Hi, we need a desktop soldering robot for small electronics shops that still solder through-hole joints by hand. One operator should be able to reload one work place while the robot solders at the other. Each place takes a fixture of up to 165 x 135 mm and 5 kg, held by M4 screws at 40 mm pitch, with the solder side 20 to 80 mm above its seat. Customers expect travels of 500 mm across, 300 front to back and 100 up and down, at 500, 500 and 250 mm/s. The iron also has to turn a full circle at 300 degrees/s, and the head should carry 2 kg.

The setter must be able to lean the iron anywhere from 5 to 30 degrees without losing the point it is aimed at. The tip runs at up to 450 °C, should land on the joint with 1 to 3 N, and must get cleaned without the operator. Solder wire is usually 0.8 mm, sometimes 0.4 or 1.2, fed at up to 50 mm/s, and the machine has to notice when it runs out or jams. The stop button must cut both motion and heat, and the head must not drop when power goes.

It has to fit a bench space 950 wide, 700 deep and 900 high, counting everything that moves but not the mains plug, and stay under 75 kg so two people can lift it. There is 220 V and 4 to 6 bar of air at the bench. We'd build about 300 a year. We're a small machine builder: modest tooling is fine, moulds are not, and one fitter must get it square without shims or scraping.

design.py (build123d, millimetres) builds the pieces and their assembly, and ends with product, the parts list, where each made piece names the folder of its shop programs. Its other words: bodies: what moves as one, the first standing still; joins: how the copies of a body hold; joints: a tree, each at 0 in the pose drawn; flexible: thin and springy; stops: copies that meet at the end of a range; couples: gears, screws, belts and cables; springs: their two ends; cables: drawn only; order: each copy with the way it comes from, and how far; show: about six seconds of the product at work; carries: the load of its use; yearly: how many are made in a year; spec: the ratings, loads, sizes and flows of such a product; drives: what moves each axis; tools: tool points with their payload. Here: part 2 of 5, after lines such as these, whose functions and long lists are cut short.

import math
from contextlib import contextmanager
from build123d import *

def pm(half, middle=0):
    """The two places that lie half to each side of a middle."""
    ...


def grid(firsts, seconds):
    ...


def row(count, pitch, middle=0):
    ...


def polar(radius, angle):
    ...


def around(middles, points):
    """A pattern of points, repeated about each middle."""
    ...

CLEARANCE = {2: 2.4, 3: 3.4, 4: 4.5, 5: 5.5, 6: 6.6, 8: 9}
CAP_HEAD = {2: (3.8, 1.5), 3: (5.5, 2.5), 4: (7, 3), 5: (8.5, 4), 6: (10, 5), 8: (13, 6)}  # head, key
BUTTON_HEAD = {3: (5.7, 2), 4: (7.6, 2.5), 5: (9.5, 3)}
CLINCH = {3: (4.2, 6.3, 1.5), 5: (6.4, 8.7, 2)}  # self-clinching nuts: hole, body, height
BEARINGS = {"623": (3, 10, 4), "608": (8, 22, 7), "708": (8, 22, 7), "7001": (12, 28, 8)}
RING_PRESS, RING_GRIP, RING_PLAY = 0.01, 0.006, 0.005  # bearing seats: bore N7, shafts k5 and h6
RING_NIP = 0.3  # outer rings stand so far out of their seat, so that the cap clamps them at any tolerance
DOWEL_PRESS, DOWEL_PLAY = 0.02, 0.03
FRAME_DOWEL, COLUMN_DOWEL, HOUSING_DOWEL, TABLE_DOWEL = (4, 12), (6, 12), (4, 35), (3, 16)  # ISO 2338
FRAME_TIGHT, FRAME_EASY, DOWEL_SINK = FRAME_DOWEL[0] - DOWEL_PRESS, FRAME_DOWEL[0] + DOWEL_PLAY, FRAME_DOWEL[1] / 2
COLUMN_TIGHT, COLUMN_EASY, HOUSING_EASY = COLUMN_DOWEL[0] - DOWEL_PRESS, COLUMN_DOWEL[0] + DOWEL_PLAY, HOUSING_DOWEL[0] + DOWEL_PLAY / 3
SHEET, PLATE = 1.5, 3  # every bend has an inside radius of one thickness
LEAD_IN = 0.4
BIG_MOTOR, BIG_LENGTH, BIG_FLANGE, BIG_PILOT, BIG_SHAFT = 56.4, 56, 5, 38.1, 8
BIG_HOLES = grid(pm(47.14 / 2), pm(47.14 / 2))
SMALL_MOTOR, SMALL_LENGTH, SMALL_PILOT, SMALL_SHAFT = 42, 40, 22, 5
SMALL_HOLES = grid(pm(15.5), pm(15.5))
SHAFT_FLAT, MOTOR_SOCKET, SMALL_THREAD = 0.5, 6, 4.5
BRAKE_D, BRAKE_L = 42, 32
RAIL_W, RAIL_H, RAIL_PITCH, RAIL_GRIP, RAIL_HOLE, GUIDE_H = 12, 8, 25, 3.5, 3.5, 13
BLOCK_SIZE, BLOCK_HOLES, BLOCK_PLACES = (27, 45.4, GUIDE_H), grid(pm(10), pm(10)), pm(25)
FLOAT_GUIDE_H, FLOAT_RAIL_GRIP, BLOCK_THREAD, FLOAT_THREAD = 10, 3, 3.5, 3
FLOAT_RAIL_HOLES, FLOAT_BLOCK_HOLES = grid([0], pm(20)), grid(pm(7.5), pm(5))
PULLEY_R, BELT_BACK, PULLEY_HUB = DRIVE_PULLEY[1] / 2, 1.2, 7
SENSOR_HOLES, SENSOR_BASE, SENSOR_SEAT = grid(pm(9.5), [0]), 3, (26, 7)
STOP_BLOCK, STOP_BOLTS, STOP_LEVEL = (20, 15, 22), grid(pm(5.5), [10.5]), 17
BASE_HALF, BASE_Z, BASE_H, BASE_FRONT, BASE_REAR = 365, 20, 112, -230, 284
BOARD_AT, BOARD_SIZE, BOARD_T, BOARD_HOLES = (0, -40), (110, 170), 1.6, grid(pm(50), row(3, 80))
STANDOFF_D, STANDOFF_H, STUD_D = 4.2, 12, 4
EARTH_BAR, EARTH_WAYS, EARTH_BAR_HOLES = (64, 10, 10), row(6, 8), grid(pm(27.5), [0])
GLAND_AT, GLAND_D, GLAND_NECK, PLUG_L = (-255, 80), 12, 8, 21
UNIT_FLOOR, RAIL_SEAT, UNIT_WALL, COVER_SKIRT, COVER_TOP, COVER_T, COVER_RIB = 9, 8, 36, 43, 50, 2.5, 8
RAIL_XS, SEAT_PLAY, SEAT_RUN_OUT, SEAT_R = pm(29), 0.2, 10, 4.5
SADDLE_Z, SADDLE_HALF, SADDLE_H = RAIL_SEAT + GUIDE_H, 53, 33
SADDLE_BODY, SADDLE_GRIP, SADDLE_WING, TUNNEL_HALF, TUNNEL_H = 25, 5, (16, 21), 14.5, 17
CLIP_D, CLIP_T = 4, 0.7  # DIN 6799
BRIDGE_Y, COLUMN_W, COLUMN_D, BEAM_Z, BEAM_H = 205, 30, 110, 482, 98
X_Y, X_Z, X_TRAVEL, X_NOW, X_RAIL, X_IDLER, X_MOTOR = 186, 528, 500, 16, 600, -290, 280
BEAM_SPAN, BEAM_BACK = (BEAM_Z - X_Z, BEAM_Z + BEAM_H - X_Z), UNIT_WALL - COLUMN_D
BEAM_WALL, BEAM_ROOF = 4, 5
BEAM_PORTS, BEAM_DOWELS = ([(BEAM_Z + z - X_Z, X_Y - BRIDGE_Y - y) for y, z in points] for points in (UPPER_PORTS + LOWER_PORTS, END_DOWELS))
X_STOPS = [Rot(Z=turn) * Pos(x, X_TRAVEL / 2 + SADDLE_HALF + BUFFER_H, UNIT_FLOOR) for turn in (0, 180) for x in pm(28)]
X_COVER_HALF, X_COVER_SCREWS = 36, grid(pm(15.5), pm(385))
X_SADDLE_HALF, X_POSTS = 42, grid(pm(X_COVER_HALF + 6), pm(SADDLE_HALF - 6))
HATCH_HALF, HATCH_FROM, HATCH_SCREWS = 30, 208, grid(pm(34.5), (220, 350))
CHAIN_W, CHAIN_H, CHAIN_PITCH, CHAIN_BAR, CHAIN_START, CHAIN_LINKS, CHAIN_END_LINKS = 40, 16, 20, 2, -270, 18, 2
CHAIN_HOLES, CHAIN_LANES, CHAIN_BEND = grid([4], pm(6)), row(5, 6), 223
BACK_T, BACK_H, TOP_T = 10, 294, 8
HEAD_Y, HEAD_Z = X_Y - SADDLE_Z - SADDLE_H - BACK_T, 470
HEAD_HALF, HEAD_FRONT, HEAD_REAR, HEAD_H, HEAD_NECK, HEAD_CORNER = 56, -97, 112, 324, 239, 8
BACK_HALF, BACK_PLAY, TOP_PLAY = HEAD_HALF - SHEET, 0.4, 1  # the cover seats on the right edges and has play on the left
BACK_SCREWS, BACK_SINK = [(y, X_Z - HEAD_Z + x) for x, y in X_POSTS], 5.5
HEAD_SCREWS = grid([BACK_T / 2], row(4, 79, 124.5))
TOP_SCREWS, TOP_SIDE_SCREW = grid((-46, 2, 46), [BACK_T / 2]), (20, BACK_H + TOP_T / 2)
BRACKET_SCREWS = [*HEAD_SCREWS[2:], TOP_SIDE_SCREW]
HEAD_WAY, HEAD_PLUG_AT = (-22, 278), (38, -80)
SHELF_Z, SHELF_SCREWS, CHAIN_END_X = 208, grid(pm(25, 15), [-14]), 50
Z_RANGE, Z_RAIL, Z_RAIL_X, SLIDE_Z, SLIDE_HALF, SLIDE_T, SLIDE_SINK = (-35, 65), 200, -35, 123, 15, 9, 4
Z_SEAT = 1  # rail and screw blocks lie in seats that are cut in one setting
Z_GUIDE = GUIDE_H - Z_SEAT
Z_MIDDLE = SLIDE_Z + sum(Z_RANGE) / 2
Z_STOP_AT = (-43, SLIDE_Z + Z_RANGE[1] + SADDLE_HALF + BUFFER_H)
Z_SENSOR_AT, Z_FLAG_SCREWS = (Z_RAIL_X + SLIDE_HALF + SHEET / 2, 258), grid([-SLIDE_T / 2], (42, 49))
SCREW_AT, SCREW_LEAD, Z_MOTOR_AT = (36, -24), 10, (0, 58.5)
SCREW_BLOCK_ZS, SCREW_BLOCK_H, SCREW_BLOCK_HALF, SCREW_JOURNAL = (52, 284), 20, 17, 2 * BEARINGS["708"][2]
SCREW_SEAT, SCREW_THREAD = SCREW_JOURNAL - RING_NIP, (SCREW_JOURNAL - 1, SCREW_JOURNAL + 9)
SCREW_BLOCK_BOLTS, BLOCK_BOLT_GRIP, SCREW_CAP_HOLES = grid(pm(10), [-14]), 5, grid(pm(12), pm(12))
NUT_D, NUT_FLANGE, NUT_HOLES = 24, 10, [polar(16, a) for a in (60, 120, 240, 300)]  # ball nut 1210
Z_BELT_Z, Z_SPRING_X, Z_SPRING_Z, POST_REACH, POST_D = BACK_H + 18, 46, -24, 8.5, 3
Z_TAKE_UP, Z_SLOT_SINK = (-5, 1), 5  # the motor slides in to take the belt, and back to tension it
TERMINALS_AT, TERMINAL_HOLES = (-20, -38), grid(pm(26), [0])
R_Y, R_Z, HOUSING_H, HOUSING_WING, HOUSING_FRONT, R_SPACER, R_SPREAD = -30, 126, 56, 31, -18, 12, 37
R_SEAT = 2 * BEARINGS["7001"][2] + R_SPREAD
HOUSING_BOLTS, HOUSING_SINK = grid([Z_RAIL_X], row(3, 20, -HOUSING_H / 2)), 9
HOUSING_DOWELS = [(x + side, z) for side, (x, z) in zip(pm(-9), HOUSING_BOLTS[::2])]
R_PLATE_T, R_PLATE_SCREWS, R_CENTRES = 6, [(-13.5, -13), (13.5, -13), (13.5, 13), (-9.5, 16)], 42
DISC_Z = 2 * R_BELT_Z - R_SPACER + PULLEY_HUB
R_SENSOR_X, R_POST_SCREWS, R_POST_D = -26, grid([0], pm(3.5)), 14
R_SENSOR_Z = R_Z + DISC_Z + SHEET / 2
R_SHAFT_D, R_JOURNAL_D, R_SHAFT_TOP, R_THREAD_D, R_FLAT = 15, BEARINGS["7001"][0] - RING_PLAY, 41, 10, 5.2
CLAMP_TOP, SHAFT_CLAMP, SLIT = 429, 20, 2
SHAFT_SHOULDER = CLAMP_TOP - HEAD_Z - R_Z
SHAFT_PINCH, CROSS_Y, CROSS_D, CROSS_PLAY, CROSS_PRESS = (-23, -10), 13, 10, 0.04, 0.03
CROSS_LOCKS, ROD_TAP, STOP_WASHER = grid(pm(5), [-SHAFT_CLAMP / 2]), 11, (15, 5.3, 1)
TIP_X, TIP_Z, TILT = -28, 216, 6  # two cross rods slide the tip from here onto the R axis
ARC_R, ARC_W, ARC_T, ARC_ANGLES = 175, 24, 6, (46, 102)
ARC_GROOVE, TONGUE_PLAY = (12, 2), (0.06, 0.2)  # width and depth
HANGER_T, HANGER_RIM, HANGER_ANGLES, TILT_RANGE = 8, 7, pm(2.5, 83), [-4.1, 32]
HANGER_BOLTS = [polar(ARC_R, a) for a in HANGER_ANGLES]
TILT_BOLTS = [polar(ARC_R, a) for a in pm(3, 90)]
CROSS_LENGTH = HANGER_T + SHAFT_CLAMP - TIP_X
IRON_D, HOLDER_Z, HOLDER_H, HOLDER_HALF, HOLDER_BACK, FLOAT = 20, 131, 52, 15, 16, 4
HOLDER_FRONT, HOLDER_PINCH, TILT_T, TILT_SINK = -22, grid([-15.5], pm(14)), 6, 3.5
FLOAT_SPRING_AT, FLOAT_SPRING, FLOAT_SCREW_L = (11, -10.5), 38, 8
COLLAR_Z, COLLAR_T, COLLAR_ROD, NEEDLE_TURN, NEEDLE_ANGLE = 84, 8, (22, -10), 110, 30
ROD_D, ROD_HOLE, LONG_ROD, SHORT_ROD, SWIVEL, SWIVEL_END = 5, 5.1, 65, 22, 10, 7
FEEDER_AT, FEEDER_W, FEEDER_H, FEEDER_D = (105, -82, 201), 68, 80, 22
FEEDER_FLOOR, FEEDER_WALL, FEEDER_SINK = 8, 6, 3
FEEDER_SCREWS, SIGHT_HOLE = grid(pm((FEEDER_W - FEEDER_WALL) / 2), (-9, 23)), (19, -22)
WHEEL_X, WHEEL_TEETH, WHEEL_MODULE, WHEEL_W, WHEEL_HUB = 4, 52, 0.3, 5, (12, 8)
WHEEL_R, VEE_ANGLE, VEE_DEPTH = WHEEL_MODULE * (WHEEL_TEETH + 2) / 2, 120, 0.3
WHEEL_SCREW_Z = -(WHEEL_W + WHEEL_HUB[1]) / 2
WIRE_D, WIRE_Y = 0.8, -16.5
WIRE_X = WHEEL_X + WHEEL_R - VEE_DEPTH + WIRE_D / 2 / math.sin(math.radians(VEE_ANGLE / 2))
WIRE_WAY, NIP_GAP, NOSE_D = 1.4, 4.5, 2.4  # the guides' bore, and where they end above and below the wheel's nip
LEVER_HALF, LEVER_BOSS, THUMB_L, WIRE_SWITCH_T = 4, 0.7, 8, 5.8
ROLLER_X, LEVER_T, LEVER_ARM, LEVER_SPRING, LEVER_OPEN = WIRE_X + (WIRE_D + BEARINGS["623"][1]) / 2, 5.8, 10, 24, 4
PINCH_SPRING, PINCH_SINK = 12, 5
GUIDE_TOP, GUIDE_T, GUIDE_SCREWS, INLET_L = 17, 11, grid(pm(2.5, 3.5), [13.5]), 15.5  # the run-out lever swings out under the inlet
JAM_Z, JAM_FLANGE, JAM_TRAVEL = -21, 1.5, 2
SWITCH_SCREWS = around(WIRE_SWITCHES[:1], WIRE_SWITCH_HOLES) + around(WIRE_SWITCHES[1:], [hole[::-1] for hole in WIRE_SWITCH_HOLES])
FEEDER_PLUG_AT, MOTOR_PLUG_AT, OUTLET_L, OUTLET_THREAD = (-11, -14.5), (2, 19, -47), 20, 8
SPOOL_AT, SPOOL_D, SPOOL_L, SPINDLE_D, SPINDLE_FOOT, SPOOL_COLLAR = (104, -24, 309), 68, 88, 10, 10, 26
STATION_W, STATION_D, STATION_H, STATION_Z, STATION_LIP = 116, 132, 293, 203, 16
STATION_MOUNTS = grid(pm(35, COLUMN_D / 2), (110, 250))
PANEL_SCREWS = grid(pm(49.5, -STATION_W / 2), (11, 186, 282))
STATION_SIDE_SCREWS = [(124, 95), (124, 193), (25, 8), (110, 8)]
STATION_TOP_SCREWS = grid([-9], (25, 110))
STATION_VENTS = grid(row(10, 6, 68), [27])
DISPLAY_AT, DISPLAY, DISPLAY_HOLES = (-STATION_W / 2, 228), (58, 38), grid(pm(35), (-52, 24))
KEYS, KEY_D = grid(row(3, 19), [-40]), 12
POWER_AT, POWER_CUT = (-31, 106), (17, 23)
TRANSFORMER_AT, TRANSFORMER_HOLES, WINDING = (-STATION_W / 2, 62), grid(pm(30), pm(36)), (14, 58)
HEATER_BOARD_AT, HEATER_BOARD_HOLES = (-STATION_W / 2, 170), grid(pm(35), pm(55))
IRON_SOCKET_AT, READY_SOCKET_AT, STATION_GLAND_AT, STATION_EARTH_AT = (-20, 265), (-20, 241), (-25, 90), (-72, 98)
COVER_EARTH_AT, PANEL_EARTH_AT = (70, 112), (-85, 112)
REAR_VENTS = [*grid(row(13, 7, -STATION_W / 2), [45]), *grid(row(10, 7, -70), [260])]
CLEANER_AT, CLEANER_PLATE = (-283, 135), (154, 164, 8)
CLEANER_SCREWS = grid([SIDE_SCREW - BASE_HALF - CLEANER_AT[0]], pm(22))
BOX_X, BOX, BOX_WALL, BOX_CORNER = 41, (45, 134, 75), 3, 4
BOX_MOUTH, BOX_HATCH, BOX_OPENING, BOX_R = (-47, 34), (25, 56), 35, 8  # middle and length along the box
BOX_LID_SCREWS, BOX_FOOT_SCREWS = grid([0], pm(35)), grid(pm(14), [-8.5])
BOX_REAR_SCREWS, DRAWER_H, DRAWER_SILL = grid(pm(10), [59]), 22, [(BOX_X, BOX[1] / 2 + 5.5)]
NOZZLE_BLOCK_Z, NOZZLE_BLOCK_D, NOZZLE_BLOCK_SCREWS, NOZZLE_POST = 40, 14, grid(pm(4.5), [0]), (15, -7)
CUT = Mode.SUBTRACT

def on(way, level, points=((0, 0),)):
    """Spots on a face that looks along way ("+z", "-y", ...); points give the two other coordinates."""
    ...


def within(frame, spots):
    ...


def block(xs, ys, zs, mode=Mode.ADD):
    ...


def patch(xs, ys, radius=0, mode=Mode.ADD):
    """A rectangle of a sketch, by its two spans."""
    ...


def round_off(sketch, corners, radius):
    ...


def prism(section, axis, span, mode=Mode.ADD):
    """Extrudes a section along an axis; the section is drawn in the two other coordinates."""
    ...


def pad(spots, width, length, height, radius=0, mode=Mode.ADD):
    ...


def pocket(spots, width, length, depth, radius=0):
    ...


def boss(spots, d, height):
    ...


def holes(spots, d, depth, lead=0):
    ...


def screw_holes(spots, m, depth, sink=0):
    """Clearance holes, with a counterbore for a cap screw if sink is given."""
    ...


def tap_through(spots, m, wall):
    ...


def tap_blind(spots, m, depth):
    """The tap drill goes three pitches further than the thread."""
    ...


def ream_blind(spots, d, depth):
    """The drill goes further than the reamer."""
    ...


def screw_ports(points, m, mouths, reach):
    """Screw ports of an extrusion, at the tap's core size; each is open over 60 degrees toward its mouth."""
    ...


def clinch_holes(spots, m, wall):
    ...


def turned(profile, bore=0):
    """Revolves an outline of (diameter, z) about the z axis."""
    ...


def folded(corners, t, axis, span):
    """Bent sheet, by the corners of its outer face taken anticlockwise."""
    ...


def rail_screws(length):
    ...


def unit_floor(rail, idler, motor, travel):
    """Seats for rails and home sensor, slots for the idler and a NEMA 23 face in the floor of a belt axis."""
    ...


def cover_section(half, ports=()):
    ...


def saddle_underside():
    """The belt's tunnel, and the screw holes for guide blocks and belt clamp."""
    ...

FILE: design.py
def beam_section():
    low, high = BEAM_SPAN
    with BuildSketch() as section:
        patch(BEAM_SPAN, (BEAM_BACK, UNIT_WALL), 1)
        patch(pm(43), (UNIT_FLOOR, UNIT_WALL), mode=CUT)
        patch((low + BEAM_WALL, high - BEAM_ROOF), (BEAM_BACK + BEAM_WALL, 0), mode=CUT)
        with Locations(BEAM_PORTS):
            Rectangle(8, 10)
        screw_ports(BEAM_PORTS, 4, [180 * (x > 0) for x, _ in BEAM_PORTS], 4)
    return section.sketch


def make_beam():
    with BuildPart() as beam:
        prism(beam_section(), "y", pm(BASE_HALF))
        unit_floor(X_RAIL, X_IDLER, X_MOTOR, X_TRAVEL)
        holes(on("-y", -BASE_HALF, BEAM_PORTS) + on("+y", BASE_HALF, BEAM_PORTS), 4, 12)
        ream_blind(on("-y", -BASE_HALF, BEAM_DOWELS) + on("+y", BASE_HALF, BEAM_DOWELS), FRAME_TIGHT, DOWEL_SINK)
        pocket(on("-z", BEAM_BACK, [(0, BASE_HALF)]), 2 * HATCH_HALF, 2 * (BASE_HALF - HATCH_FROM), BEAM_WALL, 6)
        tap_through(on("-z", BEAM_BACK, HATCH_SCREWS), 3, BEAM_WALL)
        chain = [(-CHAIN_START - x, X_Y - BRIDGE_Y - y) for x, y in CHAIN_HOLES]
        tap_through(on("+x", BEAM_SPAN[1], chain), 3, BEAM_ROOF)
        for stop in X_STOPS:
            tap_through(within(stop, on("+z", 0, STOP_BOLTS)), 4, UNIT_FLOOR)
    return beam.part


def x_cover_section():
    return cover_section(X_COVER_HALF)


def make_x_cover():
    with BuildPart() as cover:
        prism(x_cover_section(), "y", pm(BASE_HALF + COLUMN_W))
        screw_holes(on("+z", COVER_TOP, X_COVER_SCREWS), 4, COVER_T)
    return cover.part


def make_motor_hatch():
    with BuildPart() as hatch:
        block(pm(HATCH_HALF + 10), (HATCH_FROM - 6 - X_MOTOR, BASE_HALF - X_MOTOR), (-SHEET, 0))
        fillet(hatch.edges().filter_by(Axis.Z), 3)
        screw_holes(on("+z", 0, around([(0, -X_MOTOR)], HATCH_SCREWS)), 3, SHEET)
        pocket(on("+z", 0, grid([0], row(7, 8))), 44, 3, SHEET, 1.5)
    return hatch.part


def make_x_saddle():
    """Four posts reach through the slots above and below the cover."""
    with BuildPart() as saddle:
        with BuildSketch(Plane.XZ.offset(-SADDLE_HALF), Plane.XZ.offset(SADDLE_HALF - 12)):
            patch((0, X_SADDLE_HALF), (0, SADDLE_WING[1]))
            patch((X_COVER_HALF + 1, X_COVER_HALF + 11), (SADDLE_WING[0], SADDLE_H))
            mirror(about=Plane.YZ)
        extrude(amount=12)
        block(pm(X_SADDLE_HALF), pm(SADDLE_HALF), (0, SADDLE_WING[1]))
        block(pm(26), pm(SADDLE_HALF), (0, SADDLE_BODY))
        pocket(on("+z", SADDLE_WING[1], grid(pm(X_SADDLE_HALF), [0])), 24, 82, SADDLE_WING[1] - SADDLE_GRIP, 5.5)
        saddle_underside()
        tap_blind(on("+z", SADDLE_H, X_POSTS), 5, 10)
    return saddle.part


# ================================================================ Head
def make_back_plate():
    with BuildPart() as plate:
        block((BACK_PLAY - BACK_HALF, BACK_HALF), (0, BACK_T), (0, BACK_H))
        pocket(on("-y", 0, [(Z_RAIL_X, Z_MIDDLE)]), RAIL_W + SEAT_PLAY / 4, Z_RAIL + SEAT_RUN_OUT, Z_SEAT, SEAT_R)
        block((SCREW_AT[0] - SCREW_BLOCK_HALF, BACK_HALF), (0, Z_SEAT), (0, BACK_H), CUT)
        pocket(on("-y", 0), 82, 53, BACK_T, 6.5)  # shaft clamp and hanger swing through here at the top of Z
        pocket(on("-y", 0, [HEAD_WAY]), 30, 18, BACK_T, 6.5)
        screw_holes(on("-y", 0, BACK_SCREWS), 5, BACK_T, BACK_SINK)
        screw_holes(on("+y", BACK_T, around(grid([SCREW_AT[0]], SCREW_BLOCK_ZS), SCREW_BLOCK_BOLTS)), 4, BACK_T, BACK_T - BLOCK_BOLT_GRIP)
        tap_through(on("-y", 0, [(Z_RAIL_X, Z_MIDDLE + z) for z in rail_screws(Z_RAIL)]), 3, BACK_T)
        tap_through(on("-y", 0, around([Z_SENSOR_AT], SENSOR_HOLES)), 3, BACK_T)
        tap_through(on("-y", 0, around([Z_STOP_AT], STOP_BOLTS) + around([(0, SHELF_Z)], SHELF_SCREWS)), 4, BACK_T)
        tap_blind(on("+z", BACK_H, TOP_SCREWS), 4, 10)
        tap_blind(on("-x", BACK_PLAY - BACK_HALF, HEAD_SCREWS) + on("+x", BACK_HALF, HEAD_SCREWS), 4, 9)
    return plate.part


def make_top_plate():
    """NEMA 23 face in slots at the rear."""
    front, travel = R_Y + HOUSING_FRONT, Z_TAKE_UP[1] - Z_TAKE_UP[0]
    motor = around([Z_MOTOR_AT], [(0, sum(Z_TAKE_UP) / 2)])
    bolts = around(motor, BIG_HOLES)
    with BuildPart() as plate:
        block((TOP_PLAY - BACK_HALF, BACK_HALF), (front, HEAD_REAR - 2 * SHEET), (0, TOP_T))
        fillet(plate.edges().filter_by(Axis.Z), 3)
        for points, width in ((motor, BIG_PILOT + 0.3), (bolts, CLEARANCE[4])):
            pocket(on("+z", TOP_T, points), width, width + travel, TOP_T, width / 2)
        pocket(on("+z", TOP_T, bolts), 7.2, 9 + travel, Z_SLOT_SINK, 3.6)  # these keep the M4 nuts from turning
        holes(on("-z", 0, [SCREW_AT]), 26, TOP_T)
        screw_holes(on("-z", 0, TOP_SCREWS), 4, TOP_T)
        tap_through(on("-z", 0, around([TERMINALS_AT], TERMINAL_HOLES)), 3, TOP_T)
        tap_blind(on("+x", BACK_HALF, [(TOP_SIDE_SCREW[0], TOP_T / 2)]), 4, 9)
        tap_blind(on("-y", front, [(Z_SPRING_X, TOP_T / 2)]), 4, 7.5)
    return plate.part


def make_screw_block():
    with BuildPart() as support:
        block(pm(SCREW_BLOCK_HALF), (-SCREW_BLOCK_HALF, Z_SEAT - SCREW_AT[1]), (-SCREW_BLOCK_H, 0))
        fillet(support.edges().filter_by(Axis.Z).group_by(Axis.Y)[0], 2)
        holes(on("+z", 0), 18, SCREW_BLOCK_H)
        holes(on("+z", 0), BEARINGS["708"][1], SCREW_SEAT, LEAD_IN)
        tap_blind(on("+z", 0, SCREW_CAP_HOLES) + on("-z", -SCREW_BLOCK_H, SCREW_CAP_HOLES), 3, 6.8)
        tap_blind(on("+y", Z_SEAT - SCREW_AT[1], SCREW_BLOCK_BOLTS), 4, 9.2)
    return support.part


def make_bearing_cap():
    with BuildPart() as cap:
        pad(on("+z", 0), 34, 34, PLATE, 2)
        holes(on("-z", 0), 18, PLATE)
        screw_holes(on("-z", 0, SCREW_CAP_HOLES), 3, PLATE)
    return cap.part


SLIDE_BLOCK_HOLES = around(grid([0], BLOCK_PLACES), BLOCK_HOLES)


def make_z_slide():
    with BuildPart() as slide:
        block(pm(SLIDE_HALF), (-SLIDE_T, 0), pm(SADDLE_HALF))
        screw_holes(on("-y", -SLIDE_T, SLIDE_BLOCK_HOLES), 3, SLIDE_T, SLIDE_SINK)
        tap_through(on("+y", 0, around([(-Z_RAIL_X, R_Z - SLIDE_Z)], HOUSING_BOLTS)), 5, SLIDE_T)
        holes(on("+y", 0, around([(-Z_RAIL_X, R_Z - SLIDE_Z)], HOUSING_DOWELS)), HOUSING_DOWEL[0] - DOWEL_PRESS, SLIDE_T)
        tap_through(on("+y", 0, around([(0, R_SENSOR_Z - SLIDE_Z)], R_POST_SCREWS)), 3, SLIDE_T)
        tap_blind(on("+x", SLIDE_HALF, Z_FLAG_SCREWS), 3, 6)
    return slide.part


def make_z_flag():
    top = Z_SENSOR_AT[1] + 2 - SLIDE_Z - Z_RANGE[1]
    with BuildPart() as flag:
        with BuildSketch(Plane.YZ):
            patch((-SLIDE_T, 0), (38, top), 1)
            patch((-SLIDE_T, Z_GUIDE - SENSOR_BASE - 1.5), (top - 9, top), 1)
            with Locations(Z_FLAG_SCREWS):
                Circle(CLEARANCE[3] / 2, mode=CUT)
        extrude(amount=SHEET)
    return flag.part


NUT_AT = (SCREW_AT[0], SCREW_AT[1] - R_Y)


def make_r_housing():
    """Carries the R shaft's two 7001 bearings, back to back, and in its wing the ball nut."""
    seat, top = -R_Y - Z_GUIDE - SLIDE_T, -RING_NIP
    with BuildPart() as housing:
        with BuildSketch() as outline:
            patch((Z_RAIL_X - SLIDE_HALF, 0), (HOUSING_FRONT, seat))
            patch((-13.5, 52), (HOUSING_FRONT, 25))
            round_off(outline, [(-13.5, seat)], 6.4)
        prism(outline.sketch, "z", (-HOUSING_H, top))
        block((SCREW_AT[0] - SCREW_BLOCK_HALF - 1, 52), (HOUSING_FRONT, 25), (-HOUSING_H, -HOUSING_WING), CUT)
        holes(on("+z", top), 23, HOUSING_H)
        holes(on("+z", top), BEARINGS["7001"][1] - RING_PRESS, R_SEAT + top, LEAD_IN)
        holes(on("+z", top, [NUT_AT]), NUT_D + 0.1, HOUSING_H, LEAD_IN)
        tap_blind(on("+z", top, around([NUT_AT], NUT_HOLES)), 4, 8)
        tap_blind(on("+z", top, R_PLATE_SCREWS), 3, 7)
        screw_holes(on("-y", HOUSING_FRONT, HOUSING_BOLTS), 5, seat - HOUSING_FRONT, HOUSING_SINK)
        holes(on("-y", HOUSING_FRONT, HOUSING_DOWELS), HOUSING_EASY, seat - HOUSING_FRONT)
        tap_blind(on("-y", HOUSING_FRONT, [(Z_SPRING_X, Z_SPRING_Z)]), 4, 7.5)
    return housing.part


def make_r_motor_plate():
    """NEMA 17 face in slots; the plate also clamps the outer rings of the bearings."""
    motor = [(0, -R_CENTRES)]
    with BuildPart() as plate:
        block(pm(20), (-R_CENTRES - SMALL_MOTOR / 2, 20), (0, R_PLATE_T))
        chamfer(plate.edges().filter_by(Axis.Z), 2)
        holes(on("-z", 0), 24, R_PLATE_T)
        screw_holes(on("-z", 0, R_PLATE_SCREWS), 3, R_PLATE_T)
        pocket(on("-z", 0, motor), SMALL_PILOT + 0.4, SMALL_PILOT + 2.4, R_PLATE_T, SMALL_PILOT / 2 + 0.2)
        pocket(on("-z", 0, around(motor, SMALL_HOLES)), CLEARANCE[3], CLEARANCE[3] + 2, R_PLATE_T, CLEARANCE[3] / 2)
    return plate.part


R_SHAFT = [
    (11, SHAFT_SHOULDER - SHAFT_CLAMP), (12, SHAFT_SHOULDER - SHAFT_CLAMP + 0.5), (12, SHAFT_SHOULDER),
    (R_SHAFT_D, SHAFT_SHOULDER), (R_SHAFT_D, -R_SEAT), (R_JOURNAL_D, -R_SEAT), (R_JOURNAL_D, DISC_Z + 0.6), (11.2, DISC_Z + 1),
    (R_THREAD_D, DISC_Z + 1), (R_THREAD_D, R_SHAFT_TOP - 0.7), (R_THREAD_D - 1.4, R_SHAFT_TOP),
]
R_RELIEF = (8.6, DISC_Z + 1, 1.6)  # diameter, start, width


def make_r_shaft():
    """Two flats in one plane clock home vane and pulley above, and the iron's mount below."""
    with BuildPart() as shaft:
        turned(R_SHAFT)
        with BuildSketch(Plane.XY.offset(R_RELIEF[1])):
            Circle(R_THREAD_D)
            Circle(R_RELIEF[0] / 2, mode=CUT)
        extrude(amount=R_RELIEF[2], mode=CUT)
        for span in ((DISC_Z - PULLEY_HUB, R_SHAFT_TOP), (SHAFT_SHOULDER - SHAFT_CLAMP, SHAFT_SHOULDER - 5)):
            block((-R_SHAFT_D, -R_FLAT), pm(R_SHAFT_D), span, CUT)
    return shaft.part


INNER_SPACER, OUTER_SPACER = (15.5, 12.2), (27.8, 24)


def make_inner_spacer():
    """Ground to length together with the outer spacer, so that the matched pair keeps the preload ground into its rings."""
    with BuildPart() as spacer:
        boss(on("+z", 0), INNER_SPACER[0], R_SPREAD)
        Hole(INNER_SPACER[1] / 2)
    return spacer.part


def make_pulley_spacer():
    with BuildPart() as spacer:
        boss(on("+z", 0), INNER_SPACER[0], R_SPACER)
        Hole(INNER_SPACER[1] / 2)
    return spacer.part


def make_outer_spacer():
    with BuildPart() as spacer:
        boss(on("+z", 0), OUTER_SPACER[0], R_SPREAD)
        Hole(OUTER_SPACER[1] / 2)
    return spacer.part


def make_home_disc():
    """A vane over half the circle: the sensor tells on which side of home R stands, and its edge is home."""
    with BuildPart() as disc:
        with BuildSketch():
            Circle(21)
            patch(pm(21), (-21, 0), mode=CUT)
            Circle(13)
            Circle(6.05, mode=CUT)
            patch((-8, -R_FLAT - 0.05), pm(5))
        extrude(amount=SHEET)
    return disc.part


def make_sensor_post():
    face, axis = R_SENSOR_X - Z_RAIL_X, R_Y + Z_GUIDE + SLIDE_T
    with BuildPart() as post:
        block((face - R_POST_D, face), (-R_POST_D, 0), pm(14))
        screw_holes(on("+y", 0, R_POST_SCREWS), 3, R_POST_D)
        tap_blind(on("+x", face, [(axis, z) for z, _ in SENSOR_HOLES]), 3, 7)
    return post.part


def make_head_cover():
    right = [(HEAD_HALF - HEAD_CORNER, HEAD_FRONT), (HEAD_HALF, HEAD_FRONT + HEAD_CORNER), (HEAD_HALF, HEAD_REAR)]
    with BuildPart() as cover:
        folded([(-x, y) for x, y in right[::-1]] + right, SHEET, "z", (0, HEAD_H))
        block(pm(HEAD_HALF), (BACK_T, HEAD_REAR), (0, HEAD_NECK), CUT)
        screw_holes(on("-x", -HEAD_HALF, HEAD_SCREWS), 4, SHEET)
        screw_holes(on("+x", HEAD_HALF, [*HEAD_SCREWS, TOP_SIDE_SCREW]), 4, SHEET)
    return cover.part


def make_head_floor():
    # Keeps fingers and flux fume from the drives
    with BuildPart() as floor:
        block(pm(BACK_HALF - 0.5), (HEAD_FRONT + SHEET + 0.5, -0.5), (-SHEET, 0))
        chamfer(floor.edges().filter_by(Axis.Z).group_by(Axis.Y)[0], HEAD_CORNER)
        holes(on("+z", 0, [(0, R_Y)]), R_SHAFT_D + 2, SHEET)
        holes(on("+z", 0, [HEAD_PLUG_AT]), GLAND_D + 0.3, SHEET)
        screw_holes(on("+z", 0, around([SCREW_AT], SCREW_CAP_HOLES)), 3, SHEET)
    return floor.part


def make_head_lid():
    """Top and rear of the head cover, welded in and ground flush."""
    with BuildPart() as lid:
        folded([(HEAD_REAR, HEAD_NECK - HEAD_H), (HEAD_REAR, 0), (HEAD_FRONT + SHEET, 0)], SHEET, "x", pm(BACK_HALF))
        chamfer(lid.edges().filter_by(Axis.Z).group_by(Axis.Y)[0], HEAD_CORNER - 0.5)
    return lid.part


SHELF_CHAIN = (CHAIN_END_X, BRIDGE_Y - HEAD_Y - BACK_T)


def make_chain_bracket():
    tongue = pm(CHAIN_W / 2 + 4, SHELF_CHAIN[1])
    with BuildPart() as bracket:
        folded([(tongue[1], 0), (0, 0), (0, -22)], PLATE, "x", (-30, CHAIN_END_X))
        block((CHAIN_END_X, CHAIN_END_X + 16), tongue, (-PLATE, 0))
        holes(on("+z", 0, around([(0, -BACK_T)], [Z_MOTOR_AT])), BRAKE_D - 2 * Z_TAKE_UP[0], PLATE)
        screw_holes(on("-y", 0, SHELF_SCREWS), 4, PLATE)
        tap_through(on("+z", 0, around([SHELF_CHAIN], CHAIN_HOLES)), 3, PLATE)
    return bracket.part


# ================================================================ Iron mount
SHAFT_CLAMP_SPAN = pm(CROSS_Y + 15)


def make_shaft_clamp():
    half = SHAFT_CLAMP / 2
    with BuildPart() as clamp:
        block(pm(half), SHAFT_CLAMP_SPAN, (-SHAFT_CLAMP, 0))
        fillet(clamp.edges().filter_by(Axis.Z), 2)
        holes(on("+z", 0), 12, SHAFT_CLAMP, LEAD_IN)
        block(pm(SLIT / 2), (SHAFT_CLAMP_SPAN[0], 0), (-SHAFT_CLAMP, 0), CUT)
        tap_through(on("+x", half, [SHAFT_PINCH]), 5, half)
        screw_holes(on("-x", -half, [SHAFT_PINCH]), 5, half)
        holes(on("+x", half, grid(pm(CROSS_Y), [-half])), CROSS_D, SHAFT_CLAMP, LEAD_IN)
        tap_through(on("-x", -half, [(0, -half)]), 4, half)
        tap_through(on("+y", SHAFT_CLAMP_SPAN[1], CROSS_LOCKS), 5, SHAFT_CLAMP_SPAN[1] - CROSS_Y)
    return clamp.part


CROSS_ROD = [
    (9.4, 0), (CROSS_D + CROSS_PRESS, 0.6), (CROSS_D + CROSS_PRESS, HANGER_T - LEAD_IN), (CROSS_D - CROSS_PLAY, HANGER_T),
    (CROSS_D - CROSS_PLAY, CROSS_LENGTH - 0.5), (9, CROSS_LENGTH),
]


def make_cross_rod():
    with BuildPart() as rod:
        turned(CROSS_ROD)
        tap_blind(on("+z", CROSS_LENGTH), 5, ROD_TAP)
    return rod.part


HANGER_Z = CLAMP_TOP - SHAFT_CLAMP / 2 - TIP_Z


def arc_band(width, centre=(0, 0)):
    """A ring about the tip, on the arc's radius."""
    with BuildSketch() as band:
        with Locations(centre):
            Circle(ARC_R + width / 2)
            Circle(ARC_R - width / 2, mode=CUT)
    return band.sketch


def make_hanger():
    """Both cross rods are pressed in; the arc slides on its curved tongue. Its neck turns inside the head cover at the top of Z."""
    half, foot, heel = CROSS_Y + HANGER_RIM, -44, 36
    width, height = (size - play for size, play in zip(ARC_GROOVE, TONGUE_PLAY))
    with BuildPart() as hanger:
        with BuildSketch(Plane.YZ) as outline:
            Polygon((-half, foot), (heel, foot), (heel, -22), (half, -16), (half, HANGER_RIM), (-half, HANGER_RIM), align=None)
            fillet(outline.vertices(), 4.5)
        extrude(amount=HANGER_T)
        with BuildSketch(Plane.YZ):
            patch((-half, heel), (foot, 0))
            add(arc_band(width, (0, -HANGER_Z)), mode=Mode.INTERSECT)
        extrude(amount=-height)
        holes(on("-x", 0, grid(pm(CROSS_Y), [0])), CROSS_D, HANGER_T, LEAD_IN)
        tap_through(on("+x", HANGER_T, around([(0, -HANGER_Z)], HANGER_BOLTS)), 5, HANGER_T + height)
    return hanger.part


def make_arc_bracket():
    """Centred on the tip, so that tilting the iron leaves the tip in place. The groove guides it, the slot only passes the screws."""
    first, last = ARC_ANGLES
    slot_start = HANGER_ANGLES[0] - TILT_RANGE[1] + math.degrees((CLEARANCE[5] - 5) / 2 / ARC_R)
    with BuildPart() as arc:
        with BuildSketch(Plane.YZ) as outline:
            add(arc_band(ARC_W))
            Polygon((0, 0), polar(2 * ARC_R, first), polar(2 * ARC_R, last), align=None, mode=Mode.INTERSECT)
            fillet(outline.vertices(), 3)
            with BuildLine(mode=Mode.PRIVATE):
                track = CenterArc((0, 0), ARC_R, slot_start, 90 - slot_start)
            SlotArc(track, CLEARANCE[5], mode=CUT)
        extrude(amount=ARC_T)
        prism(arc_band(ARC_GROOVE[0]), "x", (ARC_T - ARC_GROOVE[1], ARC_T), CUT)
        with Locations(within(Rot(X=TILT), on("+x", ARC_T - ARC_GROOVE[1], TILT_BOLTS))):
            CounterSinkHole(CLEARANCE[4] / 2, 4.48, counter_sink_angle=90)  # ISO 10642 M4
    return arc.part

def make_tilt_plate():
    """Its two lugs end the iron's float; the lower one also seats the spring."""
    low, high = -HOLDER_H / 2, HOLDER_H / 2 + FLOAT
    with BuildPart() as plate:
        block((0, TILT_T), pm(HOLDER_HALF), (low - 6, ARC_R + 9 - HOLDER_Z))
        block((-FLOAT_GUIDE_H - 4, 0), pm(HOLDER_HALF), (low - 6, low))
        block((-FLOAT_GUIDE_H - 7.5, 0), (-HOLDER_HALF, -8), (low - 6, low))
        block((-FLOAT_GUIDE_H - 4, 0), (-6, HOLDER_HALF), (high, high + 6))
        screw_holes(on("+x", TILT_T, FLOAT_BLOCK_HOLES), 3, TILT_T, TILT_SINK)
        tap_through(on("+x", TILT_T, around([(0, -HOLDER_Z)], TILT_BOLTS)), 4, TILT_T)
    return plate.part


def make_iron_holder():
    """The spring in it bears part of the iron's weight; the screw above the spring sets the tip's force, 1 to 3 N."""
    top = HOLDER_H / 2
    with BuildPart() as holder:
        block((HOLDER_FRONT, HOLDER_BACK), pm(HOLDER_HALF), pm(top))
        chamfer(holder.edges().filter_by(Axis.Z).group_by(Axis.X)[0], 2)
        holes(on("+z", top), IRON_D, HOLDER_H, LEAD_IN)
        block((HOLDER_FRONT, 0), pm(SLIT / 2), pm(top), CUT)
        tap_through(on("+y", HOLDER_HALF, HOLDER_PINCH), 4, HOLDER_HALF)
        screw_holes(on("-y", -HOLDER_HALF, HOLDER_PINCH), 4, HOLDER_HALF)
        tap_blind(on("+z", top, [FLOAT_SPRING_AT]), 6, 21)
        holes(on("-z", -top, [FLOAT_SPRING_AT]), 5.1, HOLDER_H - 23.5)
        tap_through(on("+x", HOLDER_BACK, FLOAT_RAIL_HOLES), 3, HOLDER_BACK)
    return holder.part


def make_needle_collar():
    x, y = COLLAR_ROD
    with BuildPart() as collar:
        with BuildSketch() as outline:
            corners = [(-15, -15), (x + SWIVEL_END, -15), (x + SWIVEL_END, y + 6), (8, 15), (-15, 15)]
            Polygon(*corners, align=None)
            round_off(outline, [corners[0], *corners[3:]], 11)
        extrude(amount=COLLAR_T)
        holes(on("+z", COLLAR_T), IRON_D, COLLAR_T, LEAD_IN)
        holes(on("+z", COLLAR_T, [COLLAR_ROD]), ROD_HOLE, COLLAR_T)
        tap_through(on("-x", -15, [(0, COLLAR_T / 2)]), 4, 15)
        tap_through(on("+x", x + SWIVEL_END, [(y, COLLAR_T / 2)]), 3, SWIVEL_END)
    return collar.part


def make_swivel_block():
    """Holds two rods square to each other, each by a set screw."""
    with BuildPart() as swivel:
        block((-SWIVEL_END, SWIVEL + SWIVEL_END), pm(SWIVEL / 2), pm(SWIVEL / 2))
        holes(on("+z", SWIVEL / 2) + on("+y", SWIVEL / 2, [(SWIVEL, 0)]), ROD_HOLE, SWIVEL)
        tap_through(on("-x", -SWIVEL_END) + on("+x", SWIVEL + SWIVEL_END), 3, SWIVEL_END)
    return swivel.part


def make_long_rod():
    with BuildPart() as rod:
        boss(on("+z", 0), ROD_D, LONG_ROD)
    return rod.part


def make_short_rod():
    with BuildPart() as rod:
        boss(on("+z", 0), ROD_D, SHORT_ROD)
    return rod.part


# ================================================================ Wire feeder
def make_feeder_bracket():
    """Lies on the head cover; its frame is level with the feed motor, in the plane of the back plate."""
    x, y, level = FEEDER_AT[0] - HEAD_HALF, FEEDER_AT[1], FEEDER_AT[2]
    spool_x, spool_y, spool_z = SPOOL_AT[0] - HEAD_HALF, SPOOL_AT[1], SPOOL_AT[2] - level
    rear, top, motor = TOP_SIDE_SCREW[0] + 8, HEAD_H - level, [(x + WHEEL_X, 0)]
    plug_x, plug_y, tab = x + MOTOR_PLUG_AT[0], y + MOTOR_PLUG_AT[1], MOTOR_PLUG_AT[2]
    with BuildPart() as bracket:
        folded([(0, 12), (0, y), (x + FEEDER_W / 2, y)], PLATE, "z", pm(FEEDER_H / 2))
        folded([(0, rear), (0, spool_y), (spool_x + 15, spool_y)], PLATE, "z", (top - 64, top))
        folded([(y, tab + 15), (y, tab), (plug_y + 10, tab)], PLATE, "x", pm(11, plug_x))
        holes(on("-z", tab, [(plug_x, plug_y)]), GLAND_D + 0.3, PLATE)
        block((0, PLATE), (spool_y + 3 * PLATE, 12), (-FEEDER_H / 2 - 5, top))
        screw_holes(on("-x", 0, around([(0, -level)], BRACKET_SCREWS)), 4, PLATE)
        holes(on("-y", y, motor), SMALL_PILOT + 0.5, PLATE)  # NEMA 17 face
        screw_holes(on("-y", y, around(motor, SMALL_HOLES)), 3, PLATE)
        screw_holes(on("-y", spool_y, [(spool_x, spool_z)]), 5, PLATE)
    return bracket.part


LEVER_Y, INLET_SEAT, FUNNEL = -FEEDER_FLOOR - LEVER_T / 2, 3.5, 0.8
WIRE_INLET = [(2.8, -INLET_L), (2.8, -FEEDER_WALL - 0.5), (INLET_SEAT + 0.03, 0.5 - FEEDER_WALL), (INLET_SEAT + 0.03, 0), (5.5, 0), (5.5, 1.5)]


def make_feeder_body():
    motor, room = [(WHEEL_X, 0)], FEEDER_D - FEEDER_FLOOR
    with BuildPart() as body:
        pad(on("-y", 0), FEEDER_W, FEEDER_H, FEEDER_D, 3)
        pocket(on("-y", -FEEDER_D), FEEDER_W - 2 * FEEDER_WALL, FEEDER_H - 2 * FEEDER_WALL, room, 7)
        holes(on("+y", 0, motor), 18, FEEDER_FLOOR)
        screw_holes(on("-y", -FEEDER_FLOOR, around(motor, SMALL_HOLES)), 3, FEEDER_FLOOR, FEEDER_SINK)
        tap_through(on("+y", 0, [(ROLLER_X, -LEVER_ARM)]), 3, FEEDER_FLOOR)
        tap_through(on("+y", 0, SWITCH_SCREWS + GUIDE_SCREWS), 2, FEEDER_FLOOR)
        tap_blind(on("-y", -FEEDER_D, FEEDER_SCREWS), 3, 7)
        holes(on("+z", FEEDER_H / 2, [(WIRE_X, WIRE_Y)]), INLET_SEAT, FEEDER_WALL)
        holes(on("-z", -FEEDER_H / 2, [(WIRE_X, WIRE_Y)]), 4.1, FEEDER_WALL)
        tap_through(on("-z", -FEEDER_H / 2, [FEEDER_PLUG_AT]), GLAND_D, FEEDER_WALL)
        tap_through(on("+x", FEEDER_W / 2, [(LEVER_Y, LEVER_SPRING - LEVER_ARM)]), 5, FEEDER_WALL)
    return body.part


def make_wire_inlet():
    """Leads the wire straight down to the run-out switch."""
    with BuildPart() as inlet:
        turned(WIRE_INLET)
        holes(on("+z", WIRE_INLET[-1][1]), WIRE_WAY, 2 * INLET_L, 1.5 * FUNNEL)
    return inlet.part


def make_wire_guide():
    """Takes the wire from the run-out switch into the wheel's groove; it bridges the pinch lever."""
    (left, right), heel, side = pm(NOSE_D / 2, WIRE_X), WHEEL_R + 2, WIRE_X + 2.5
    with BuildPart() as guide:
        with BuildSketch(Plane.XZ) as outline:
            Polygon((-2, heel), (8, heel), (left, NIP_GAP), (right, NIP_GAP), (side, 7), (side, GUIDE_TOP), (-2, GUIDE_TOP), align=None)
            round_off(outline, [(8, heel)], 3.2)
        extrude(amount=GUIDE_T)
        block((WIRE_X - 2.5, side), (-LEVER_T - LEVER_BOSS, 0), (0, GUIDE_TOP), CUT)
        holes(on("+z", GUIDE_TOP, [(WIRE_X, WIRE_Y + FEEDER_FLOOR)]), WIRE_WAY, GUIDE_TOP, FUNNEL)
        screw_holes(on("+y", 0, GUIDE_SCREWS), 2, GUIDE_T)
    return guide.part


def make_feeder_lid():
    with BuildPart() as lid:
        pad(on("-y", 0), FEEDER_W, FEEDER_H, PLATE, 3)
        pocket(on("+y", 0, [(0, -FEEDER_H / 2)]), 7, 36, PLATE, 3.5)
        screw_holes(on("+y", 0, FEEDER_SCREWS), 3, PLATE)
        holes(on("+y", 0, [SIGHT_HOLE]), 7, PLATE)
    return lid.part


def make_pinch_lever():
    """Its toe meets the feeder's wall when it is opened to thread the wire."""
    top, turn = LEVER_SPRING + 11, math.radians(LEVER_OPEN)
    toe = (FEEDER_W / 2 - FEEDER_WALL - ROLLER_X - top * math.sin(turn)) / math.cos(turn)
    with BuildPart() as lever:
        with BuildSketch(Plane.XZ) as outline:
            patch(pm(LEVER_HALF), (-LEVER_HALF, top))
            patch((0, toe), (top - 4, top))
            round_off(outline, [*grid(pm(LEVER_HALF), [-LEVER_HALF]), (LEVER_HALF, top - 4)], 3.2)
        extrude(amount=LEVER_T)
        boss(on("-y", -LEVER_T, [(0, LEVER_ARM)]), 5, LEVER_BOSS)
        holes(on("+y", 0), 4, LEVER_T)
        tap_through(on("+y", 0, [(0, LEVER_ARM)]), 3, LEVER_T + LEVER_BOSS)
        holes(on("+x", LEVER_HALF, [(-LEVER_T / 2, LEVER_SPRING)]), 4.3, PINCH_SINK)
    return lever.part


def make_feed_wheel():
    """Wire of 0.4 to 1.2 stands proud of the shallow vee, so that the roller presses it, and only it, onto the fine teeth."""
    pitch_r = WHEEL_MODULE * WHEEL_TEETH / 2
    root_r = pitch_r - 1.25 * WHEEL_MODULE
    flank = [(root_r - 0.05, 1.22 * WHEEL_MODULE), (pitch_r, math.pi * WHEEL_MODULE / 4), (WHEEL_R, 0.39 * WHEEL_MODULE)]
    with BuildSketch() as tooth:
        with BuildLine():
            left, right = ThreePointArc(flank), ThreePointArc([(r, -w) for r, w in flank])
            Line(left @ 0, right @ 0)
            Line(left @ 1, right @ 1)
        make_face()
    with BuildPart() as wheel:
        with BuildSketch():
            Circle(root_r)
            with PolarLocations(0, WHEEL_TEETH):
                add(tooth.sketch)
        extrude(amount=WHEEL_W / 2, both=True)
        with BuildSketch(Plane.XZ):
            with Locations((WHEEL_R - VEE_DEPTH, 0)):
                Polygon((0, 0), *(polar(2, angle) for angle in pm(VEE_ANGLE / 2)), align=None)
        revolve(axis=Axis.Z, mode=CUT)
        boss(on("-z", -WHEEL_W / 2), *WHEEL_HUB)
        Hole(SMALL_SHAFT / 2)
        tap_through(on("+x", WHEEL_HUB[0] / 2, [(0, WHEEL_SCREW_Z)]), 3, WHEEL_HUB[0] / 2)
    return wheel.part


SPINDLE_L = SPINDLE_FOOT + SPOOL_L + SPOOL_COLLAR + 2
SPINDLE = [(15, 0), (15, SPINDLE_FOOT), (SPINDLE_D - 0.1, SPINDLE_FOOT), (SPINDLE_D - 0.1, SPINDLE_L - 1), (8, SPINDLE_L)]
COLLAR = [(13, 0), (13, SPOOL_COLLAR - 9), (17, SPOOL_COLLAR - 9), (17, SPOOL_COLLAR)]
COLLAR_SCREW = [(0, SPOOL_COLLAR - 4.5)]


def make_spool_spindle():
    with BuildPart() as spindle:
        turned(SPINDLE)
        tap_blind(on("-z", 0), 5, ROD_TAP)
    return spindle.part


def make_spool_collar():
    with BuildPart() as collar:
        turned(COLLAR, SPINDLE_D)
        tap_through(on("+x", 9, COLLAR_SCREW), 3, 9)
    return collar.part


# ================================================================ Soldering station
def make_station_chassis():
    """Right side, rear and bottom, with lips for cover and front panel."""
    left, top, lip, relief = SHEET - STATION_W, STATION_H - SHEET, STATION_LIP, 3 * SHEET
    with BuildPart() as chassis:
        walls = [(-lip, SHEET), (0, SHEET), (0, STATION_D), (left, STATION_D), (left, STATION_D - lip)]
        folded(walls, SHEET, "z", (relief, top - relief))
        block((left, 0), (lip, STATION_D), (0, lip + 3), CUT)  # room for the punch beside the bottom's lip
        folded([(left, lip), (left, 0), (0, 0), (0, top), (-lip, top)], SHEET, "y", (SHEET + relief, STATION_D - relief))
        block((left + relief, -relief), (SHEET, STATION_D - SHEET - 0.5), (0, SHEET))
        block((left + relief, -relief), (STATION_D - SHEET, STATION_D), (0, top - 0.5))
        screw_holes(on("+x", 0, STATION_MOUNTS), 4, SHEET)
        clinch_holes(on("-y", SHEET, PANEL_SCREWS[3:]), 3, SHEET)
        clinch_holes(on("-x", left, STATION_SIDE_SCREWS) + on("+z", top, STATION_TOP_SCREWS), 3, SHEET)
        screw_holes(on("-z", 0, around([TRANSFORMER_AT], TRANSFORMER_HOLES)), 4, SHEET)
        holes(on("+y", STATION_D, around([HEATER_BOARD_AT], HEATER_BOARD_HOLES)), STANDOFF_D, SHEET)
        holes(on("+y", STATION_D, [IRON_SOCKET_AT, READY_SOCKET_AT, STATION_GLAND_AT]), GLAND_D + 0.3, SHEET)
        screw_holes(on("+y", STATION_D, around([STATION_EARTH_AT], EARTH_BAR_HOLES)), 4, SHEET)
        pocket(on("+y", STATION_D, REAR_VENTS), 3.5, 40, SHEET, 1.75)
    return chassis.part


def make_station_cover():
    left, relief = -STATION_W, 3 * SHEET
    with BuildPart() as cover:
        folded([(0, STATION_H), (left, STATION_H), (left, 0)], SHEET, "y", (SHEET + relief, STATION_D))
        folded([(left, STATION_LIP), (left, SHEET), (left + STATION_LIP, SHEET)], SHEET, "z", (relief, STATION_H - relief))
        block((left + relief, 0), (0, STATION_LIP), (STATION_H - SHEET, STATION_H))
        clinch_holes(on("-y", SHEET, PANEL_SCREWS[:3]), 3, SHEET)
        screw_holes(on("-x", left, STATION_SIDE_SCREWS) + on("+z", STATION_H, STATION_TOP_SCREWS), 3, SHEET)
        holes(on("-x", left, [COVER_EARTH_AT]), STUD_D, SHEET)
        pocket(on("-x", left, STATION_VENTS), 2.5, 19, SHEET, 1.25)
    return cover.part


def make_station_panel():
    with BuildPart() as panel:
        block((SHEET - STATION_W, -SHEET), (0, SHEET), (SHEET, STATION_H - SHEET - 0.3))
        fillet(panel.edges().filter_by(Axis.Y), 1)
        screw_holes(on("-y", 0, PANEL_SCREWS), 3, SHEET)
        pocket(on("-y", 0, [DISPLAY_AT]), DISPLAY[0] + 0.6, DISPLAY[1] + 0.6, SHEET, 1)
        holes(on("-y", 0, around([DISPLAY_AT], KEYS)), KEY_D + 0.6, SHEET)
        holes(on("-y", 0, around([DISPLAY_AT], DISPLAY_HOLES)), STANDOFF_D, SHEET)
        holes(on("-y", 0, [PANEL_EARTH_AT]), STUD_D, SHEET)
        pocket(on("-y", 0, [POWER_AT]), *POWER_CUT, SHEET, 1)
    return panel.part


# ================================================================ Tip cleaner
BOX_FEET, BOX_HEELS = around([(BOX_X, -BOX[1] / 2)], BOX_FOOT_SCREWS), around([(BOX_X, 0)], BOX_REAR_SCREWS)
HEEL_SINK = 0.5  # the screws end half a millimetre under the drawer


def make_cleaner_plate():
    with BuildPart() as plate:
        pad(on("+z", 0), *CLEANER_PLATE, 2)
        screw_holes(on("-z", 0, CLEANER_SCREWS), 4, CLEANER_PLATE[2])
        tap_through(on("-z", 0, BOX_FEET), 3, CLEANER_PLATE[2])
        with Locations(on("-z", 0, BOX_HEELS)):
            CounterSinkHole(CLEARANCE[3] / 2, 3.36 + HEEL_SINK, counter_sink_angle=90)  # ISO 10642 M3
        tap_through(on("-z", 0, DRAWER_SILL), 4, CLEANER_PLATE[2])
    return plate.part


def make_cleaner_box():
    """Rectangular tube, with a mouth for the tip and a hatch for brushing it out."""
    width, length, height = BOX
    with BuildPart() as box:
        with BuildSketch(Plane.XZ):
            patch(pm(width / 2), (0, height), BOX_CORNER)
            patch(pm(width / 2 - BOX_WALL), (BOX_WALL, height - BOX_WALL), BOX_CORNER - BOX_WALL, CUT)
        extrude(amount=length / 2, both=True)
        for middle, size in (BOX_MOUTH, BOX_HATCH):
            pocket(on("+z", height, [(0, middle)]), BOX_OPENING, size, BOX_WALL, BOX_R)
        tap_through(on("+z", height, around([(0, BOX_HATCH[0])], BOX_LID_SCREWS)), 3, BOX_WALL)
        tap_through(on("-z", 0, BOX_REAR_SCREWS), 3, BOX_WALL)
    return box.part


def make_cleaner_end():
    with BuildPart() as end:
        folded([(-14, 0), (0, 0), (0, BOX[2])], SHEET, "x", pm(BOX[0] / 2))
        screw_holes(on("-z", 0, BOX_FOOT_SCREWS), 3, SHEET)
        clinch_holes(on("+y", 0, around([(0, NOZZLE_BLOCK_Z)], NOZZLE_BLOCK_SCREWS)), 3, SHEET)
    return end.part


def make_dross_drawer():
    # Lifted over a screw's head and drawn out to the rear; the finger hole also lets the air out
    half, front, rear, top, relief = BOX[0] / 2 - BOX_WALL - 0.5, 1 - BOX[1] / 2, BOX[1] / 2 + SHEET, BOX[2] - BOX_WALL, 3 * SHEET
    with BuildPart() as drawer:
        folded([(-half, DRAWER_H), (-half, 0), (half, 0), (half, DRAWER_H)], SHEET, "y", (front + relief, rear - relief))
        folded([(front, DRAWER_H), (front, 0), (rear, 0), (rear, top)], SHEET, "x", pm(half - relief))
        block(pm(BOX[0] / 2), (rear - SHEET, rear), (relief, top))
        holes(on("+y", rear, [(0, top - 16)]), 20, SHEET)
    return drawer.part


def make_cleaner_lid():
    with BuildPart() as lid:
        pad(on("+z", 0), BOX[0], BOX[1] - 2 * BOX_HATCH[0], PLATE, 2)
        with Locations(on("+z", PLATE, BOX_LID_SCREWS)):
            CounterSinkHole(CLEARANCE[3] / 2, 3.36, counter_sink_angle=90)  # ISO 10642 M3
    return lid.part


def make_nozzle_block():
    x, y = NOZZLE_POST
    with BuildPart() as holder:
        block((-9, x + SWIVEL_END), (-NOZZLE_BLOCK_D, 0), pm(NOZZLE_BLOCK_D / 2))
        screw_holes(on("+y", 0, NOZZLE_BLOCK_SCREWS), 3, NOZZLE_BLOCK_D)
        holes(on("+z", NOZZLE_BLOCK_D / 2, [NOZZLE_POST]), ROD_HOLE, NOZZLE_BLOCK_D)
        tap_through(on("+x", x + SWIVEL_END, [(y, 0)]), 3, SWIVEL_END)
    return holder.part


# ================================================================ Springs and circuit board
Z_COIL, FLOAT_COIL, PINCH_COIL, JAM_COIL = (12, 1.2), (4.5, 0.45), (4, 0.5), (6.4, 0.5)  # outside diameter and wire
POST_ZS, HOOK = (Z_SPRING_Z, BACK_H + TOP_T / 2 - R_Z), (POST_D + Z_COIL[1]) / 2
Z_SPRING, JAM_SPRING = POST_ZS[1] - POST_ZS[0] + 2 * HOOK, FEEDER_H / 2 - FEEDER_WALL + JAM_Z - JAM_FLANGE


def coil(sizes, length):
    # A coil is drawn as a plain sleeve
    outside, wire = sizes
    boss(on("+z", 0), outside, length)
    Hole(outside / 2 - wire)


def make_z_spring():
    with BuildPart() as tension:
        coil(Z_COIL, Z_SPRING)
        holes(on("+y", Z_COIL[0] / 2, grid([0], (HOOK, Z_SPRING - HOOK))), POST_D, Z_COIL[0])  # the hooks' eyes
    return tension.part


def make_float_spring():
    with BuildPart() as compression:
        coil(FLOAT_COIL, FLOAT_SPRING)
    return compression.part


def make_pinch_spring():
    with BuildPart() as compression:
        coil(PINCH_COIL, PINCH_SPRING)
    return compression.part


def make_jam_spring():
    with BuildPart() as compression:
        coil(JAM_COIL, JAM_SPRING)
    return compression.part


def make_motion_board():
    with BuildPart() as board:
        pad(on("+z", 0), *BOARD_SIZE, BOARD_T)
        holes(on("-z", 0, BOARD_HOLES), 3.2, BOARD_T)
    return board.part


# ================================================================ Bought parts
def hexagon(spots, flats, height, mode=Mode.ADD):
    with BuildSketch(*map(Plane, spots)) as outline:
        RegularPolygon(flats / 2, 6, major_radius=False)
    extrude(outline.sketch, height, mode=mode)


def shank(d, length, top=0):
    point = min(0.12 * d, 0.6)
    return [(d - 2 * point, -length), (d, point - length), (d, top)]


def make_cap_screw(d, length):
    head, key = CAP_HEAD[d]
    with BuildPart() as screw:
        turned([*shank(d, length), (head, 0), (head, 0.9 * d), (0.9 * head, d)])
        hexagon(on("+z", d), key, -0.55 * d, CUT)
    return screw.part


def make_button_screw(d, length):
    head, key = BUTTON_HEAD[d]
    with BuildPart() as screw:
        turned([*shank(d, length), (head, 0), (head, 0.08 * d), (0.9 * head, 0.24 * d), (0.45 * head, 0.55 * d)])
        hexagon(on("+z", 0.55 * d), key, -0.33 * d, CUT)
    return screw.part


def make_countersunk_screw(d, length):
    with BuildPart() as screw:
        turned([*shank(d, length, -0.62 * d), (2.24 * d, 0)])
        hexagon(on("+z", 0), BUTTON_HEAD[d][1], -0.44 * d, CUT)
    return screw.part


def make_set_screw(d, length):
    with BuildPart() as screw:
        turned(shank(d, length))
        hexagon(on("+z", 0), d / 2, -0.39 * length, CUT)
    return screw.part


def make_nut(d, flats, height):
    with BuildPart() as nut:
        turned([(flats, 0), (1.16 * flats, 0.06 * flats), (1.16 * flats, height - 0.06 * flats), (flats, height)], d)
        hexagon(on("+z", 0), flats, height, Mode.INTERSECT)
    return nut.part


def make_locknut():
    with BuildPart() as nut:
        add(make_nut(4, 7, 3.2))
        turned([(6.6, 3.2), (5.6, 5)], 4)  # nylon insert
    return nut.part


def make_clinch_nut(d):
    hole, body, height = CLINCH[d]
    with BuildPart() as nut:
        turned([(hole, -0.9), (hole, 0), (body, 0), (body, height)], d)
    return nut.part


def make_stud():
    with BuildPart() as stud:
        turned([(STUD_D, 0), (STUD_D, 7.5), (STUD_D - 1, 8)])
    return stud.part


def make_tube(outside, bore, length):
    with BuildPart() as tube:
        boss(on("+z", 0), outside, length)
        Hole(bore / 2)
    return tube.part


def make_dowel(d, length):
    with BuildPart() as dowel:
        boss(on("+z", 0), d, length)
        chamfer(dowel.edges().filter_by(GeomType.CIRCLE), LEAD_IN)
    return dowel.part


def make_inner_ring(size):
    bore, outside, width = BEARINGS[size]
    return make_tube(bore + 0.32 * (outside - bore), bore, width)


def make_outer_ring(size):
    bore, outside, width = BEARINGS[size]
    return make_tube(outside, bore + 0.32 * (outside - bore) + 0.6, width)


def make_e_clip():
    with BuildPart() as clip:
        with BuildSketch():
            Circle(4.5)
            Circle(CLIP_D / 2, mode=CUT)
            patch((0, 5), pm(1.6), mode=CUT)
        extrude(amount=CLIP_T)
    return clip.part


def motor_case(size, length, pilot, shaft):
    """Pilot, rotor room and keyed socket of a stepper motor."""
    boss(on("+z", 0), pilot, 1.6)
    holes(on("+z", -8), 0.6 * size + 1, length - 16)
    holes(on("+z", 2), shaft + 0.1, length - 2)
    block(pm(8), (size / 2, size / 2 + MOTOR_SOCKET), pm(5, MOTOR_SOCKET - length))


def make_big_motor():
    with BuildPart() as motor:
        pad(on("-z", 0), BIG_MOTOR, BIG_MOTOR, BIG_LENGTH, 4)
        corners = grid(pm(BIG_MOTOR / 2), pm(BIG_MOTOR / 2))
        pocket(on("+z", -BIG_FLANGE, corners), 19, 19, BIG_LENGTH, 4)
        holes(on("+z", 0, BIG_HOLES), 5, BIG_FLANGE)
        motor_case(BIG_MOTOR, BIG_LENGTH, BIG_PILOT, BIG_SHAFT)
    return motor.part


def make_brake_motor():
    """Springs apply the brake on its rear end whenever its coil has no current."""
    with BuildPart() as motor:
        add(make_big_motor())
        boss(on("-z", -BIG_LENGTH), BRAKE_D, BRAKE_L)
        fillet(motor.edges().sort_by(Axis.Z)[0], 3)
    return motor.part


def make_small_motor():
    with BuildPart() as motor:
        pad(on("-z", 0), SMALL_MOTOR, SMALL_MOTOR, SMALL_LENGTH)
        chamfer(motor.edges().filter_by(Axis.Z), 4)
        holes(on("+z", 0, SMALL_HOLES), 3, SMALL_THREAD)
        motor_case(SMALL_MOTOR, SMALL_LENGTH, SMALL_PILOT, SMALL_SHAFT)
    return motor.part
